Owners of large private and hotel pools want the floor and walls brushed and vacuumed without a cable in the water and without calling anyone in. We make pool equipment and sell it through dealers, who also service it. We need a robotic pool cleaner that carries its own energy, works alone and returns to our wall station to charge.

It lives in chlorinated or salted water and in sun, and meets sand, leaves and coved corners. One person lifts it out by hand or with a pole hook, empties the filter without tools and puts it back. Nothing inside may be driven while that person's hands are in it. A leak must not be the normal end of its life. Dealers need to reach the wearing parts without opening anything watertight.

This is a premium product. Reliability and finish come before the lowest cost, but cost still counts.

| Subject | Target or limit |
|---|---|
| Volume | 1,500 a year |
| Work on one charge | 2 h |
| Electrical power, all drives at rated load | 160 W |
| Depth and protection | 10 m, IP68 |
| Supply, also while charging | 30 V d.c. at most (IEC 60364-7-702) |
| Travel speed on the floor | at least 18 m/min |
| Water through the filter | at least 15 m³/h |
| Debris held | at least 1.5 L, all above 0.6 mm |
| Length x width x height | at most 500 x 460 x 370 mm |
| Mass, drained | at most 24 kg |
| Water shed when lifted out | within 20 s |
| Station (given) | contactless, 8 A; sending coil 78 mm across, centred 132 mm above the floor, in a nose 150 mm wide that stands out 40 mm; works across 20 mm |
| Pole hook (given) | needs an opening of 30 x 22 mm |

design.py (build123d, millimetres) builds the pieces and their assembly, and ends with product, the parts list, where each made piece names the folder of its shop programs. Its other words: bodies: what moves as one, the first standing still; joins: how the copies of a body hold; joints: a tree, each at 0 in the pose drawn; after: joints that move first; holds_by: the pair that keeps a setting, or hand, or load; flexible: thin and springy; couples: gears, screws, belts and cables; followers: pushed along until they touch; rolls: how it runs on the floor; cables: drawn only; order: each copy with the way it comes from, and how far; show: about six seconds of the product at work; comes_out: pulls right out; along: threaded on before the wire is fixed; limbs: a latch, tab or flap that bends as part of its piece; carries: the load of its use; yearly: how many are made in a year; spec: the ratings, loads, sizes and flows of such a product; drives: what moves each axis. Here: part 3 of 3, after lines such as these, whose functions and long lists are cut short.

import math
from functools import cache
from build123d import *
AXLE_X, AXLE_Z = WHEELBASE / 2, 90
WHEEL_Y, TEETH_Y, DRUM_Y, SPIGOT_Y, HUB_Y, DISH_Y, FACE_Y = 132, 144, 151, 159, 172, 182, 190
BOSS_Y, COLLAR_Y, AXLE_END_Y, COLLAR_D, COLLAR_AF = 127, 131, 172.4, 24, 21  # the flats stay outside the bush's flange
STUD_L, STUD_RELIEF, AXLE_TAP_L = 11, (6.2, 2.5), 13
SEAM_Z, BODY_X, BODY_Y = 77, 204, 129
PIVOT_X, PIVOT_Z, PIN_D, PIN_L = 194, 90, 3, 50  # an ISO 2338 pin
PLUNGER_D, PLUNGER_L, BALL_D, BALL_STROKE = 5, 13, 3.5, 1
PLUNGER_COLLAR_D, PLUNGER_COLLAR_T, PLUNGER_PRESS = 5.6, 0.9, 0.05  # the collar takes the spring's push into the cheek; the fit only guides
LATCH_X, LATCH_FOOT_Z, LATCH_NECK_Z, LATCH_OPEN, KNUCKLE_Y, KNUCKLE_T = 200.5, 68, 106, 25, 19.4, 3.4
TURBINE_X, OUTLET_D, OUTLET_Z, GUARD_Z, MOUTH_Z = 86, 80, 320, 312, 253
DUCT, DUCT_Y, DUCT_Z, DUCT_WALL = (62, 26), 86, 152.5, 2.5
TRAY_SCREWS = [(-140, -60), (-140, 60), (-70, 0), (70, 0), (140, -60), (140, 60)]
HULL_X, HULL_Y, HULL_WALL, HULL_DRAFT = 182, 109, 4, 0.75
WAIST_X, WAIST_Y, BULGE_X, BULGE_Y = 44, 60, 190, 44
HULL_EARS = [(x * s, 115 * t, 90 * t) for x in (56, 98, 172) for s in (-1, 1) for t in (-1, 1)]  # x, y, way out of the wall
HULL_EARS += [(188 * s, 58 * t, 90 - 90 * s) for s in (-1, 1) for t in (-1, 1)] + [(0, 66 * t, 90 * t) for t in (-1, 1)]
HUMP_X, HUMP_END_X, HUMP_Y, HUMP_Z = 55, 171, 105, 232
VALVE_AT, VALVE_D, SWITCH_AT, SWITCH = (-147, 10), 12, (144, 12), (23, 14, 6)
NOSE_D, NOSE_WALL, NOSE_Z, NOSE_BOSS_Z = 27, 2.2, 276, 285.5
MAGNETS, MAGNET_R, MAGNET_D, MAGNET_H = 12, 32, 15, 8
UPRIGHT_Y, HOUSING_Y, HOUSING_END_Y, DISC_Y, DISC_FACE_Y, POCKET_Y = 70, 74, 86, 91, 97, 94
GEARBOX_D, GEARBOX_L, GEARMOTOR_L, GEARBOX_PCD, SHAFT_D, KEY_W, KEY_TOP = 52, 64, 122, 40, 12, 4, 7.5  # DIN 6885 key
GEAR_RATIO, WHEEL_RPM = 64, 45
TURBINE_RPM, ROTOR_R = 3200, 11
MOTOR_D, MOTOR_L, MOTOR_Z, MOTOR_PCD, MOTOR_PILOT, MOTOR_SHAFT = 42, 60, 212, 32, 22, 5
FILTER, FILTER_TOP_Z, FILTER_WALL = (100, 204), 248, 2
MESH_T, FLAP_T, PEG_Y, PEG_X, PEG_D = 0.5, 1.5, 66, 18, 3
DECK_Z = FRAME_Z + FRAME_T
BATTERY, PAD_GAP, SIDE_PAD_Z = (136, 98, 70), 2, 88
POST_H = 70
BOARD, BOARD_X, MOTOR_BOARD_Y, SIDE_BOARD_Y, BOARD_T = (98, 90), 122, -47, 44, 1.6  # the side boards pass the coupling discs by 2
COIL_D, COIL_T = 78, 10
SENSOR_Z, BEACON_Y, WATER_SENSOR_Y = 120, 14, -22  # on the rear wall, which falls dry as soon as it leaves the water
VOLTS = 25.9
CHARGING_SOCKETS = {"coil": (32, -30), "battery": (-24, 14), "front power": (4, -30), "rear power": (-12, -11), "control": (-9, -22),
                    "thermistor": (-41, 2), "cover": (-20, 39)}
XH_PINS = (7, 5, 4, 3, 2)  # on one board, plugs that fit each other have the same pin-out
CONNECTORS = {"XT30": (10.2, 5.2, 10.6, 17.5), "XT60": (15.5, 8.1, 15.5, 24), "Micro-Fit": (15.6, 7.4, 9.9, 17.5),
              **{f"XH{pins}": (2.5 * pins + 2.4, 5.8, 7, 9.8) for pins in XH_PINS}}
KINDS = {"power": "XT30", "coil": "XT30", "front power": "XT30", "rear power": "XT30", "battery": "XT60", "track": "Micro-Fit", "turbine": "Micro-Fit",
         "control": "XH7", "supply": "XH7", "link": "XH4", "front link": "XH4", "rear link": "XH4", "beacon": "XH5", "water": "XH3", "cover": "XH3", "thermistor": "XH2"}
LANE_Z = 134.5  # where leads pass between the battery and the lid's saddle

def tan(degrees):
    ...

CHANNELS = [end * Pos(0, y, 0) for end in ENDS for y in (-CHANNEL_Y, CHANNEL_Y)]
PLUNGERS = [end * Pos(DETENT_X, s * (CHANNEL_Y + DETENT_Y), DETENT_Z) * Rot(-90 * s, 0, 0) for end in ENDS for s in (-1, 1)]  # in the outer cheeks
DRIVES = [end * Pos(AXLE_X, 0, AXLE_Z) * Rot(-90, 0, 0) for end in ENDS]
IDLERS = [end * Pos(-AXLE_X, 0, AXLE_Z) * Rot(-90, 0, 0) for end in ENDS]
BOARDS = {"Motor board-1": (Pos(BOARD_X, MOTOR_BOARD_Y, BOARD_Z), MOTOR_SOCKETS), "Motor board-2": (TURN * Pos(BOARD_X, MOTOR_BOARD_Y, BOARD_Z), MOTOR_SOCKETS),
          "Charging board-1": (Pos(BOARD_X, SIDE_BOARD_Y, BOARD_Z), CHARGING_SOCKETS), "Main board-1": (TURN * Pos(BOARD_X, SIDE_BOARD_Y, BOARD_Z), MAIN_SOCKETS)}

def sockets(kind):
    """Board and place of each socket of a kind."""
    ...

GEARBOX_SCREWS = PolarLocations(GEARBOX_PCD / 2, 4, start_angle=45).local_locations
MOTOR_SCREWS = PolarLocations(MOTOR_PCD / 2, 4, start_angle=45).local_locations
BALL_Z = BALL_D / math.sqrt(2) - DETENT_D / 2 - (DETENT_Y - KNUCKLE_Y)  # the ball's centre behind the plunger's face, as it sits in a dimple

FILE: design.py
# ---------------------------------------------------------------- product


def copies(name, count, batch=1):
    """Names of the batch-th run of count copies."""
    return [f"{name}-{(batch - 1) * count + k + 1}" for k in range(count)]


def made(name, material, finish, **more):
    return {name: {"folder": name.lower().replace(" ", "_"), "material": material, "finish": finish, **more}}


def tapped(d, pitch, places, z0, z1):
    return [{"male": False, "d": d, "pitch": pitch, "from": [p.position.X, p.position.Y, z0], "to": [p.position.X, p.position.Y, z1]} for p in places]


def put(names, way=None, travel=30, **more):
    return {"put": [names] if isinstance(names, str) else names, **({"from": way, "travel": travel} if way else {}), **more}


def group(name, *steps):
    return {"group": name, "steps": list(steps)}


def fitted(board):
    """The sockets on a board."""
    return [f"{kind} socket-{k}" for kind in CONNECTORS for k, (name, _) in enumerate(sockets(kind), 1) if name == board]


def plugs(*uses):
    """The plugs of these uses, on all boards."""
    return [f"{kind} plug-{k}" for kind in CONNECTORS for k, use in enumerate([use for _, spots in BOARDS.values() for use in spots if KINDS[use] == kind], 1) if use in uses]


LID_LEADS = ("turbine", "cover")
UP, DOWN, FORE, AFT = [0, 0, 1], [0, 0, -1], [1, 0, 0], [-1, 0, 0]
OUT = {1: [0, 1, 0], 2: [0, -1, 0], 3: [0, 1, 0], 4: [0, -1, 0]}  # outward along each axle
IN = {k: [0, -way[1], 0] for k, way in OUT.items()}
SIGN = {1: 1, 2: -1}  # front and rear
WHEEL_NAMES = {1: "left drive", 2: "right drive", 3: "left idler", 4: "right idler"}
TURBINE_NAMES = {1: "front turbine", 2: "rear turbine"}
LATCH_PLACES = {k + 1: (channel * Pos(PIVOT_X, 0, PIVOT_Z)).position for k, channel in enumerate(CHANNELS)}
WHITE, BLUE, GREY = "#f2f2f6 plastic", "#1590d2 plastic", "#a4a5a8 plastic"
STAINLESS = {"material": "stainless steel 316", "finish": "stainless steel"}
GEARMOTOR = f"brushless planetary gearmotor 52 mm, 24 V 30 W, {GEAR_RATIO}:1, 4 N m, with Hall encoder"
TURBINE_MOTOR = "brushless motor 42 x 60, 24 V 50 W, 0.13 N m, with Hall encoder"
PLUNGER = f"smooth spring plunger {PLUNGER_D} x {PLUNGER_L} A4 with collar {PLUNGER_COLLAR_D} x {PLUNGER_COLLAR_T}, ball {BALL_D}, stroke {BALL_STROKE}, 15 to 22 N"
BUSH = {"material": "PPS", "finish": "grey plastic"}  # a compound for running under water: the thrust flanges wear 0.1 in 1000 h
INSERT = {"bought": "INSERT M5x10", **STAINLESS}


def wheel_body(k):
    names = [f"{name}-{k}" for name in ("Wheel", "Thrust bush", "Wheel bush", "Wheel cover", "Wheel float")] + copies("Wheel insert", 3, k) + copies("Wheel screw, nylon patch", 3, k)
    if k <= 2:
        names += [f"{name}-{k}" for name in ("Magnet cup", "Backing ring", "Potting", "Coupling disc", "Circlip", "Bearing inner ring", "Track gearmotor shaft")]
        names += copies("Wet magnet", MAGNETS, k) + copies("Dry magnet", MAGNETS, k)
    return names


def drive_steps(k):
    return [group(f"dry coupling {k}", put(f"Bearing housing-{k}"), put([f"Bearing outer ring-{k}", f"Bearing inner ring-{k}"], IN[k]), put(f"Coupling disc-{k}", OUT[k]),
                  put(f"Circlip-{k}", IN[k]), put(copies("Dry magnet", MAGNETS, k), OUT[k])),
            put([f"Track gearmotor-{k}", f"Track gearmotor shaft-{k}"], IN[k]), put(f"@dry coupling {k}", OUT[k], 40), put(copies("Gearbox screw, thread lock", 4, k), OUT[k], 45)]


def turbine_steps(k):
    return [group(f"turbine drive {k}", put([f"Turbine motor-{k}", f"Turbine motor shaft-{k}"]), put(f"Motor plate-{k}", UP), put(copies("Motor screw, thread lock", 4, k), UP),
                  put(f"Magnet carrier-{k}", UP), put(f"Set screw, thread lock-{k}", [SIGN[k], 0, 0]), put(f"Carrier magnet-{k}", UP), put(f"Gap pad-{k}", [-SIGN[k], 0, 0])),
            put(f"@turbine drive {k}", DOWN, 140), put(copies("Plate screw", 4, k), DOWN, 100), put(f"Impeller shaft-{k}", UP)]


def panel_steps(k):
    return [group(f"side panel {k}", put(f"Side panel-{k}"), put(copies("Panel insert", 2, k), IN[k]), put(f"Side float-{k}", IN[k], 70)),
            put(f"@side panel {k}", UP, 70), put(copies("Panel screw", 2, k), IN[k], 20)]


def latch_steps(k):
    """The plunger goes in from the channel; the latch's knuckle presses its ball back on the way in."""
    end, side = math.copysign(1, LATCH_PLACES[k].X), math.copysign(1, LATCH_PLACES[k].Y)
    return [put([f"Spring plunger-{k}", f"Plunger ball-{k}"], path=[[0, -side * (PLUNGER_L + 2), 0], [end * 30, 0, 0]]),
            put(f"Latch-{k}", [end, 0, 0], aside={f"Plunger ball-{k}": [0, side * 0.6, 0]}), put(f"Latch pin-{k}", [0, side, 0], 70)]


def wheel_steps(k):
    steps = [put(f"Wheel-{k}"), put(copies("Wheel insert", 3, k), OUT[k]), put(f"Thrust bush-{k}", IN[k]), put(f"Wheel bush-{k}", OUT[k])]
    if k <= 2:
        steps += [group(f"wet coupling {k}", put(f"Magnet cup-{k}"), put(copies("Wet magnet", MAGNETS, k), OUT[k]), put(f"Backing ring-{k}", OUT[k]),
                        put(f"Potting-{k}", in_place="poured")), put(f"@wet coupling {k}", IN[k])]
    return [group(f"wheel {k}", *steps), put(f"@wheel {k}", OUT[k], 90), put(f"Axle washer-{k}", OUT[k]), put(f"Axle screw, thread lock-{k}", OUT[k])]


def lead(d, colour, *corners):
    """A cable in straight runs, bent round each corner at a little over three diameters."""
    points = [Vector(corner) for corner in corners]
    ways = [(b - a).normalized() for a, b in zip(points, points[1:])]
    stops = [(points[0], ways[0])]
    for corner, before, after in zip(points[1:], ways, ways[1:]):
        back = 3.1 * d * tan(before.get_angle(after) / 2)
        stops += [(corner - before * back, before)] * ((corner - before * back - stops[-1][0]).length > 4) + [(corner + after * back, after)]
    stops = stops[:-1] if (points[-1] - stops[-1][0]).length < 4 else stops
    return {"d": d, "finish": f"{colour} rubber", "through": [["hull", [round(v, 2) for v in at], [round(v, 3) for v in way]] for at, way in [*stops, (points[-1], ways[-1])]]}


def rising(board, use, z):
    """From the top of a plug straight up to z."""
    place, spots = BOARDS[board]
    top = (place * Pos(*spots[use], BOARD_T + CONNECTORS[KINDS[use]][3])).position
    return [tuple(top), (top.X, top.Y, z)]


def lane(y, front_z, rear_z):
    """Down from the front bay, under the saddle and up into the rear bay."""
    x = HUMP_X + 19
    return [(x, y, front_z), (x, y, LANE_Z), (-x, y, LANE_Z), (-x, y, rear_z)]


def coils(d, x, y, z, turns):
    """Corners of a coiled lead that winds from y toward the middle plane; x and z are its outer side and its top."""
    side, step = 6.4 * d, math.copysign(0.4 * d, -y)
    return [(x - side * (k % 4 > 1), y + k * step, z - side * (k % 4 in (1, 2))) for k in range(4 * turns + 1)]


def motor_leads(k):
    """To the gearmotor's tail, and coiled to the turbine motor."""
    bay = lambda *corners: [(SIGN[k] * x, SIGN[k] * y, z) for x, y, z in corners]
    return [lead(5, "black", *rising(f"Motor board-{k}", "track", 163), *bay((114, -96, 163), (114, -96, AXLE_Z), (AXLE_X, -75, AXLE_Z), (AXLE_X, UPRIGHT_Y - GEARMOTOR_L, AXLE_Z))),
            lead(5, "black", *rising(f"Motor board-{k}", "turbine", 201), *bay(*coils(5, 156, -82, 201, 4), (156, -5, 201), (TURBINE_X + MOTOR_D / 2, 0, 201)))]


product = {
    "name": "NemH2O robotic pool cleaner",
    "yearly": 1500,
    "pieces": {
        **made("Top cover", "ASA", WHITE), **made("Chassis", "ASA", BLUE), **made("Base tray", "ASA", WHITE), **made("Side panel", "ASA", WHITE),
        **made("Side float", "foam", "grey foam"), **made("Wheel float", "foam", "grey foam"), **made("Grille", "ASA", "#1668b8 plastic"), **made("Latch", "PP-GF30", GREY),
        **made("Outlet collar", "ASA", GREY), **made("Handle", "PP-GF30", BLUE), **made("Track", "rubber EPDM", "#96989a rubber"),
        **made("Wheel", "ASA", BLUE), **made("Wheel cover", "ASA", BLUE), **made("Magnet cup", "ASA", BLUE),
        **made("Backing ring", "mild steel S235", "zinc steel"),
        **made("Stub axle", "stainless steel 316", "stainless steel", threads=[
            {"male": True, "d": 8, "pitch": 1.25, "from": [0, 0, BOSS_Y - STUD_RELIEF[1]], "to": [0, 0, BOSS_Y - STUD_L]},
            *tapped(5, 0.8, [Location()], AXLE_END_Y, AXLE_END_Y - AXLE_TAP_L)]),
        **made("Hull tub", "PBT-GF30", "#30343a plastic"), **made("Hull lid", "PBT-GF30", "#30343a plastic"), **made("Hull gasket", "rubber EPDM", "black rubber"),
        **made("Frame", "mild steel S235", "zinc steel"), **made("Battery strap", "aluminium 5052-H32", "aluminium"),
        **made("Bearing housing", "aluminium 6061-T6", "aluminium"), **made("Coupling disc", "free-cutting steel 11SMnPb30", "zinc steel"),
        **made("Motor plate", "aluminium 5052-H32", "aluminium"), **made("Magnet carrier", "free-cutting steel 11SMnPb30", "zinc steel"),
        **made("Impeller", "PP-GF30", "black plastic"), **made("Impeller shaft", "stainless steel 316", "stainless steel"),
        **made("Filter basket", "PP", BLUE), **made("Filter lid", "PP", BLUE), **made("Flap", "silicone", "white rubber", flexible=True),
        **made("Brush strip", "TPE", "#b8babe rubber"), **made("Intake curtain", "TPE", "#b8babe rubber"), **made("Brush bar", "stainless steel 316", "stainless steel"),
        **made("Ballast plate", "stainless steel 316", "stainless steel"), **made("Trim plate", "stainless steel 316", "stainless steel"),
        **made("Motor board", "FR4", "green plastic"), **made("Charging board", "FR4", "green plastic"), **made("Main board", "FR4", "green plastic"),
        "Track gearmotor": {"bought": GEARMOTOR, "material": "steel", "finish": "blackened steel", "grams": 1400, "threads": tapped(4, 0.7, GEARBOX_SCREWS, UPRIGHT_Y, UPRIGHT_Y - 12)},
        "Track gearmotor shaft": {"bought": GEARMOTOR, "material": "steel", "finish": "steel", "grams": 45},
        "Turbine motor": {"bought": TURBINE_MOTOR, "material": "steel", "finish": "blackened steel", "grams": 340, "threads": tapped(3, 0.5, MOTOR_SCREWS, MOTOR_Z, MOTOR_Z - 7)},
        "Turbine motor shaft": {"bought": TURBINE_MOTOR, "material": "steel", "finish": "steel", "grams": 110},
        "Battery": {"bought": "lithium-ion battery pack 7S5P, 25.9 V 13.75 Ah, with protection board and thermistor", "material": "ABS", "finish": "#2050a0 plastic", "grams": 1900},
        "Battery pad": {"bought": "self-adhesive foam pad 120 x 22 x 3", "material": "foam", "finish": "black foam", "grams": 2},
        "Charging coil": {"bought": "inductive charging receiver coil 78 x 10, litz wire on ferrite, 8 A", "material": "copper", "finish": "copper", "grams": 220},
        "Beacon receiver": {"bought": "potted beacon receiver module 3.3 V", "material": "ABS", "finish": "black plastic", "grams": 20},
        "Water sensor": {"bought": "capacitive through-wall water sensor 3.3 V", "material": "ABS", "finish": "black plastic", "grams": 6},
        "Cover switch": {"bought": "flat reed switch 23 x 14 x 6, normally open, 200 V 0.5 A, with coiled lead", "material": "ABS", "finish": "black plastic", "grams": 4},
        "Cover magnet": {"bought": "ferrite disc magnet 12 x 6", "material": "ferrite", "finish": "dark grey plastic", "grams": 3.3},
        "Relief valve": {"bought": "pressure relief valve M12 x 1.5 A4 with O-ring, opens at 0.3 bar, takes a leak tester", "grams": 18, **STAINLESS,
                         "threads": [{"male": True, "d": VALVE_D, "pitch": 1.5, "from": [0, 0, 0], "to": [0, 0, -11]}]},
        "Valve nut": {"bought": "lock nut M12 x 1.5, 15 across flats", "material": "brass", "finish": "nickel", "grams": 3.5, "threads": tapped(VALVE_D, 1.5, [Location()], 0, -5)},
        "Gap pad": {"bought": "self-adhesive thermal gap pad 156 x 52 x 1.5, 1.5 W/m K", "material": "silicone", "finish": "grey rubber", "grams": 26},
        "Potting": {"bought": "epoxy potting resin", "material": "epoxy", "finish": "black plastic", "grams": 36},
        "Desiccant": {"bought": "self-adhesive silica gel sachet 10 g", "material": "fabric", "finish": "white plastic", "grams": 12},
        "Side mesh": {"bought": "PP filter mesh 0.5 mm, 185 x 77", "material": "PP", "finish": "white plastic", "grams": 3, "flexible": True},
        "Top mesh": {"bought": "PP filter mesh 0.5 mm, 189 x 86", "material": "PP", "finish": "white plastic", "grams": 3, "flexible": True},
        **{f"{kind} {half}": {"bought": f"{name} {half}", "material": "PA6", "finish": f"{colour} plastic", "grams": grams} for half in ("socket", "plug")
           for kind, name, colour, grams in (("XT30", "Amass XT30 15 A", "yellow", 1), ("XT60", "Amass XT60 30 A", "yellow", 3.5), ("Micro-Fit", "Molex Micro-Fit 8 pins 5 A", "black", 1.6),
                                             *[(f"XH{pins}", f"JST XH {pins} pins 3 A", "white", pins / 10) for pins in XH_PINS])},
        "Dry magnet": {"bought": "MAGNET 15x8"}, "Wet magnet": {"bought": "MAGNET 15x8"},
        "Carrier magnet": {"bought": "NdFeB ring magnet 20 x 14 x 18, 6 poles, N42H", "material": "NdFeB", "finish": "nickel", "grams": 22},
        "Impeller magnet": {"bought": "SmCo ring magnet 36 x 30 x 18, 6 poles", "material": "SmCo", "finish": "steel", "grams": 46},
        "Bearing outer ring": {"bought": "BEARING 6804"}, "Bearing inner ring": {"bought": "BEARING 6804"},

        "Circlip": {"bought": "DIN 471 circlip 20 x 1.2", "material": "spring steel", "finish": "blackened steel", "grams": 1.3, "flexible": True},
        "Thrust bush": {"bought": "PPS flanged bush 12 x 14 x 15, under-water grade", "grams": 1.3, **BUSH},
        "Wheel bush": {"bought": "PPS sleeve bush 12 x 14 x 25, under-water grade", "grams": 1.7, **BUSH},
        "Impeller bush": {"bought": "PPS flanged bush 6 x 8 x 12, under-water grade", "grams": 0.5, **BUSH},
        "Impeller clip": {"bought": "DIN6799 4", **STAINLESS}, "Latch pin": {"bought": "ISO2338 3x50", **STAINLESS},
        "Axle insert": {"bought": "INSERT M8x12", **STAINLESS}, "Wheel insert": INSERT, "Panel insert": INSERT,
        "Axle washer": {"bought": "DIN 440 M5 washer A4", "grams": 3.7, **STAINLESS}, "Handle washer": {"bought": "DIN 7349 M4 washer A4", "grams": 1.2, **STAINLESS},
        "Spring plunger": {"bought": PLUNGER, "grams": 1.2, **STAINLESS}, "Plunger ball": {"bought": PLUNGER, "grams": 0.2, **STAINLESS},
        "Flap clip": {"bought": "push-on clip for a stud of 3, A4", "grams": 0.15, **STAINLESS},
        "Standoff": {"bought": "hexagon standoff M3 x 70, male and female", "material": "brass", "finish": "nickel", "grams": 15,
                     "threads": [{"male": True, "d": 3, "pitch": 0.5, "from": [0, 0, 0], "to": [0, 0, -6]}, *tapped(3, 0.5, [Location()], POST_H, POST_H - 8)]},
        **{f"{name} screw": {"bought": "TAPPING 4.2x16", **STAINLESS} for name in ("Hull", "Frame", "Tray", "Ballast", "Handle")},
        **{f"{name} screw": {"bought": "TAPPING 2.9x13", **STAINLESS} for name in ("Plate", "Brush", "Collar")},
        **{name: {"bought": "ISO7380 M5x12", **STAINLESS} for name in ("Panel screw", "Axle screw, thread lock")},
        "Long ballast screw": {"bought": "TAPPING 4.2x22", **STAINLESS}, "Strap screw, thread lock": {"bought": "ISO7380 M4x6", **STAINLESS},
        "Wheel screw, nylon patch": {"bought": "ISO7380 M5x20", **STAINLESS}, "Gearbox screw, thread lock": {"bought": "ISO4762 M4x25"},
        **{name: {"bought": "ISO7045 M3x8", **STAINLESS} for name in ("Board screw", "Motor screw, thread lock")}, "Set screw, thread lock": {"bought": "ISO4026 M3x5"},
    },
    "bodies": {
        "hull": ["Hull tub-1"],
        **{f"{name} wheel": wheel_body(k) for k, name in WHEEL_NAMES.items()},
        **{f"{name} rotor": [f"{piece}-{k}" for piece in ("Turbine motor shaft", "Magnet carrier", "Carrier magnet", "Set screw, thread lock", "Impeller", "Impeller magnet", "Impeller bush")]
           for k, name in TURBINE_NAMES.items()},
        **{f"latch {k}": [f"Latch-{k}"] for k in LATCH_PLACES},
        **{f"detent {k}": [f"Plunger ball-{k}"] for k in LATCH_PLACES},
        "cover": ["Top cover-1", "Handle-1", *copies("Grille", 4), *copies("Outlet collar", 2), *copies("Collar screw", 4), *copies("Handle washer", 2), *copies("Handle screw", 2),
                  *copies("Cover magnet", 2)],
    },
    "joins": [
        *[[f"{a}-{k}", f"{b}-{k}", how] for k in (1, 2) for a, b, how in (
            ("Bearing outer ring", "Bearing housing", "press"), ("Bearing inner ring", "Coupling disc", "press"), ("Circlip", "Coupling disc", "snap"),
            ("Magnet cup", "Wheel", "weld"), ("Carrier magnet", "Magnet carrier", "glue"), ("Impeller", "Impeller magnet", "overmould"),
            ("Impeller bush", "Impeller", "press"), ("Side float", "Side panel", "glue"), ("Gap pad", "Motor plate", "glue"),
            ("Potting", "Magnet cup", "glue"), ("Potting", "Backing ring", "glue"))],
        *[[name, f"Coupling disc-{k}", "glue"] for k in (1, 2) for name in copies("Dry magnet", MAGNETS, k)],
        *[[name, f"Backing ring-{k}", "magnet"] for k in (1, 2) for name in copies("Wet magnet", MAGNETS, k)],
        *[[f"{bush}-{k}", f"Wheel-{k}", "press"] for k in WHEEL_NAMES for bush in ("Thrust bush", "Wheel bush")],
        *[[name, f"Wheel-{k}", "press"] for k in WHEEL_NAMES for name in copies("Wheel insert", 3, k)],
        *[[name, f"Side panel-{k}", "press"] for k in (1, 2) for name in copies("Panel insert", 2, k)],
        *[[name, "Hull tub-1", "press"] for name in copies("Axle insert", 4)],
        *[[name, "Hull lid-1", "press"] for name in copies("Impeller shaft", 2)],
        *[[name, "Chassis-1", "press"] for name in copies("Latch pin", 4) + copies("Spring plunger", 4)],
        *[[name, "Top cover-1", "glue"] for name in copies("Grille", 4) + copies("Cover magnet", 2)],
        *[[name, "Filter basket-1", "weld"] for name in copies("Side mesh", 2)],
        *[[name, "Filter basket-1", "press"] for name in copies("Flap clip", 4)],
        *[[f"Wheel float-{k}", f"Wheel cover-{k}", "press"] for k in WHEEL_NAMES],
        *[join for kind in CONNECTORS for k, (name, _) in enumerate(sockets(kind), 1)
          for join in ([f"{kind} socket-{k}", name, "solder"], [f"{kind} plug-{k}", f"{kind} socket-{k}", "press"])],
        ["Top mesh-1", "Filter lid-1", "weld"], ["Filter lid-1", "Filter basket-1", "snap"], ["Filter basket-1", "Base tray-1", "rests"],
        ["Charging coil-1", "Hull tub-1", "glue"], ["Beacon receiver-1", "Hull tub-1", "glue"], ["Water sensor-1", "Hull tub-1", "glue"],
        ["Desiccant-1", "Frame-1", "glue"], ["Cover switch-1", "Hull lid-1", "glue"], *[[name, "Battery-1", "glue"] for name in copies("Battery pad", 3)],
    ],
    "joints": [
        *[{"name": name, "type": "hinge", "on": "hull", "moves": f"{name} wheel", "at": list((axle * Pos(0, 0, DRUM_Y)).position), "axis": [0, 1, 0]}
          for name, axle in zip(WHEEL_NAMES.values(), DRIVES + IDLERS)],
        *[{"name": name, "type": "hinge", "on": "hull", "moves": f"{name} rotor", "at": [SIGN[k] * TURBINE_X, 0, NOSE_BOSS_Z], "axis": UP} for k, name in TURBINE_NAMES.items()],
        *[{"name": f"latch {k}", "type": "hinge", "on": "hull", "moves": f"latch {k}", "at": list(at), "axis": [0, math.copysign(1, at.X), 0], "range": [0, LATCH_OPEN],
           "holds_by": [f"Plunger ball-{k}", f"Latch-{k}"]} for k, at in LATCH_PLACES.items()],
        *[{"name": f"detent {k}", "type": "slide", "on": "hull", "moves": f"detent {k}", "at": list((at * Pos(0, 0, BALL_Z)).position), "axis": [0, math.copysign(1, at.position.Y), 0],
           "range": [-0.3, BALL_STROKE - 0.3]} for k, at in enumerate(PLUNGERS, 1)],
        # Each latch is pressed open in turn and stays so; then the cover lifts straight off by the handle
        {"name": "cover", "type": "slide", "on": "hull", "moves": "cover", "at": [0, 0, SEAM_Z], "axis": UP, "range": [0, 240], "comes_out": True,
         "after": {f"latch {k}": LATCH_OPEN for k in LATCH_PLACES}, "holds_by": "hand"},
    ],
    "followers": [{"joint": f"detent {k}", "between": [f"Plunger ball-{k}", f"Latch-{k}"], "toward": -1} for k in LATCH_PLACES],
    "limbs": [{"name": f"flap {k}", "of": f"Flap-{k}", "box": [[-DUCT[0], PEG_Y + 5, -1], [DUCT[0], DUCT_Y + DUCT[1], FLAP_T + 1]],
               "at": [0, SIGN[k] * (PEG_Y + 5), DUCT_Z + FILTER_WALL + FLAP_T], "axis": [SIGN[k], 0, 0], "range": [0, 60]} for k in (1, 2)],
    "couples": [{"follows": WHEEL_NAMES[k + 2], "drive": WHEEL_NAMES[k], "between": [f"Wheel-{k + 2}", f"Wheel-{k}"], "belt": f"Track-{k}"} for k in (1, 2)],
    "drives": [
        *[{"joint": WHEEL_NAMES[k], "by": [f"Track gearmotor-{k}", f"Track gearmotor shaft-{k}"], "rated": 2.5, "peak": 4, "speed": WHEEL_RPM * 6} for k in (1, 2)],
        *[{"joint": name, "by": [f"Turbine motor-{k}", f"Turbine motor shaft-{k}"], "rated": 0.12, "peak": 0.16, "speed": TURBINE_RPM * 6} for k, name in TURBINE_NAMES.items()],
    ],
    "rolls": {"along": FORE, "wheels": [[name, f"Wheel-{k}"] for k, name in WHEEL_NAMES.items()]},  # the tracks' lugs meet the floor, 20 under the rims
    "carries": [{"on": ["Handle-1"], "newtons": 255, "way": UP}],  # the robot's own weight and the water that it still holds, when it is lifted out
    # Rails: 25.9 V (29.3 V full) from the battery through the charging board's 20 A fuse; 4.8 A at work, 6.2 A with the drives at their ratings.
    #   Drive rail: a FET passes it to the motor boards only while the cover switch is shut and the main board asks for it.
    #   Each motor board takes 3.1 A (7 A fuse) and makes 5 V 0.1 A for the Hall sensors and 3.3 V 0.1 A for its controller.
    #   Logic rail (1 A fuse): a second FET, which the coil wakes and the main board holds on; told to sleep, for shipping or storage, the robot draws nothing.
    #   The main board takes 0.1 A and makes 3.3 V 0.6 A for controller, gyroscope, clock, leak sensor, water sensor and beacon receiver.
    # Track gearmotor (1.2 A, limited to 2 A) and turbine motor (2.2 A in the phases, limited to 3.3 A): a DRV8316 bridge of 8 A each on the motor board
    #   of their bay, by an 8-core lead with phases and Hall sensors. No brakes and no stop button: lifting the cover cuts the drive rail.
    # Water sensor and beacon receiver: inputs of the main board, by their own leads. The main board runs the motor boards over RS-485, and slows the turbines to keep within 160 W.
    # Charging: the station, a product of its own, drives 8 A through the coil. The charging board shorts the coil in bursts to hold 29.25 V, so that the
    #   current tapers, and the main board ends the charge at 0.7 A. A guard of its own opens the charge FET at 30 V, or with the pack outside 0 to 45 C.
    #   The pack's protection board is the third barrier.
    "cables": [
        lead(5, "red", (65.5, 40, DECK_Z + BATTERY[2]), (65.5, 40, 172), *rising("Charging board-1", "battery", 172)[::-1]),
        lead(2.5, "grey", (64, 45.5, DECK_Z + BATTERY[2]), (64, 45.5, 148), *rising("Charging board-1", "thermistor", 148)[::-1]),
        lead(3, "grey", *rising("Charging board-1", "cover", 200), *coils(3, 154, 82, 200, 6), (*SWITCH_AT, 200), (*SWITCH_AT, HUMP_Z - HULL_WALL - SWITCH[2])),
        lead(4.5, "orange", (BULGE_X - HULL_WALL - COIL_T + 0.3, SIDE_BOARD_Y + CHARGING_SOCKETS["coil"][1], 161), *rising("Charging board-1", "coil", 161)[::-1]),
        lead(4, "red", *rising("Charging board-1", "front power", 160), *rising("Motor board-1", "power", 160)[::-1]),
        lead(4, "red", *rising("Charging board-1", "rear power", 160), *lane(33, 160, 182), *rising("Motor board-2", "power", 182)[::-1]),
        lead(4, "grey", *rising("Charging board-1", "control", 175), (113, -24, 175), *lane(-24, 175, 157), *rising("Main board-1", "supply", 157)[::-1]),
        lead(3.5, "grey", *rising("Motor board-1", "link", 157), *lane(-35, 157, 157), *rising("Main board-1", "front link", 157)[::-1]),
        lead(3.5, "grey", *rising("Main board-1", "rear link", 160), *rising("Motor board-2", "link", 160)[::-1]),
        lead(3, "grey", *rising("Main board-1", "beacon", 150), (-181, BEACON_Y, 150), (-181, BEACON_Y, SENSOR_Z + 15)),
        lead(3, "grey", *rising("Main board-1", "water", 150), (-182, WATER_SENSOR_Y, 150), (-182, WATER_SENSOR_Y, SENSOR_Z + 15)),
        *motor_leads(1), *motor_leads(2),
    ],
    "order": [
        put("Hull tub-1"),
        *[put(f"{name}-{k}", OUT[k]) for name in ("Axle insert", "Stub axle") for k in WHEEL_NAMES],
        group("drive frame", put("Frame-1"), *drive_steps(1), *drive_steps(2)),
        put("@drive frame", UP, 100), put(copies("Frame screw", 8), UP, 100), put("Desiccant-1", UP, 100),
        group("battery", put("Battery-1"), put("Battery pad-1", UP), put("Battery pad-2", OUT[1]), put("Battery pad-3", OUT[2])),
        put("@battery", UP, 100), put("Battery strap-1", UP, 100), put(copies("Strap screw, thread lock", 2), UP, 100),
        put("Charging coil-1", UP, 60), put("Beacon receiver-1", UP, 60), put("Water sensor-1", UP, 60), put(copies("Standoff", 16), UP, 100),
        *[step for name in BOARDS for step in (group(name.lower(), put(name), put(fitted(name), UP)), put(f"@{name.lower()}", UP, 60))],
        put(copies("Board screw", 16), UP, 60), put(plugs(*[use for use in KINDS if use not in LID_LEADS]), UP),
        put("Hull gasket-1", UP, 50),
        group("lid", put("Hull lid-1"), put("Relief valve-1", UP), put("Valve nut-1", DOWN, 100), put("Cover switch-1", DOWN, 100), *turbine_steps(1), *turbine_steps(2)),
        put(plugs(*LID_LEADS), UP),  # while the lid lies beside the tub: its coiled leads stretch to 500, and draw themselves in as it is set on
        put("@lid", UP, 60), put(copies("Hull screw", len(HULL_EARS)), UP, 150),
        put(copies("Ballast plate", 4), UP), put(copies("Ballast plate", 2, 3), UP), put(copies("Trim plate", 4), UP),
        put(copies("Ballast screw", 4) + copies("Long ballast screw", 4), UP),
        group("chassis", put("Chassis-1"), *panel_steps(1), *panel_steps(2), *[step for k in LATCH_PLACES for step in latch_steps(k)]),
        put("@chassis", DOWN, 130),
        group("tray", put("Base tray-1"), put([*copies("Brush strip", 2), "Intake curtain-1"], DOWN), put(copies("Brush bar", 4), DOWN), put(copies("Brush screw", 16), DOWN)),
        put("@tray", DOWN, 140), put(copies("Tray screw", len(TRAY_SCREWS)), DOWN, 50),
        *[step for k in (1, 2) for step in (group(f"impeller {k}", put(f"Impeller magnet-{k}"), put(f"Impeller-{k}", UP), put(f"Impeller bush-{k}", DOWN, 60)),
                                            put(f"@impeller {k}", UP, 60), put(f"Impeller clip-{k}", [-SIGN[k], 0, 0], 15))],
        group("filter", put("Filter basket-1"), put(copies("Side mesh", 2), UP, 100), put(copies("Flap", 2), UP, 110), put(copies("Flap clip", 4), UP, 110),
              group("filter lid", put("Filter lid-1"), put("Top mesh-1", DOWN)), put("@filter lid", UP)),
        put("@filter", UP, 160),
        group("cover", put("Top cover-1"), put(copies("Grille", 2, 1), FORE), put(copies("Grille", 2, 2), AFT), put(copies("Outlet collar", 2), DOWN, 250),
              put(copies("Collar screw", 4), DOWN, 210), put(copies("Cover magnet", 2), DOWN, 180),
              put("Handle-1", UP), put(copies("Handle washer", 2), DOWN, 215), put(copies("Handle screw", 2), DOWN, 230)),
        put("@cover", UP, 240),  # the latches stand open, and are pressed shut afterwards
        *[step for k in WHEEL_NAMES for step in wheel_steps(k)],
        *[put(f"Track-{k}", OUT[k], 70) for k in (1, 2)],
        *[step for k in WHEEL_NAMES for step in (group(f"wheel cover {k}", put(f"Wheel cover-{k}"), put(f"Wheel float-{k}", IN[k], 40)), put(f"@wheel cover {k}", OUT[k], 70),
                                                 put(copies("Wheel screw, nylon patch", 3, k), OUT[k], 50))],
    ],
    "show": [
        {"move": {"front turbine": 1080, "rear turbine": 1080, "roll": 400}, "seconds": 3, "steady": True},
        {"move": {"front turbine": 2160, "rear turbine": 2160, "roll": 0}, "seconds": 3, "steady": True},
    ],
    "spec": {"size": [460, 410, 320], "grams": 21000, "volts": VOLTS, "watts": 160, "ip": 68, "run_hours": 2, "depth_m": 10},
}
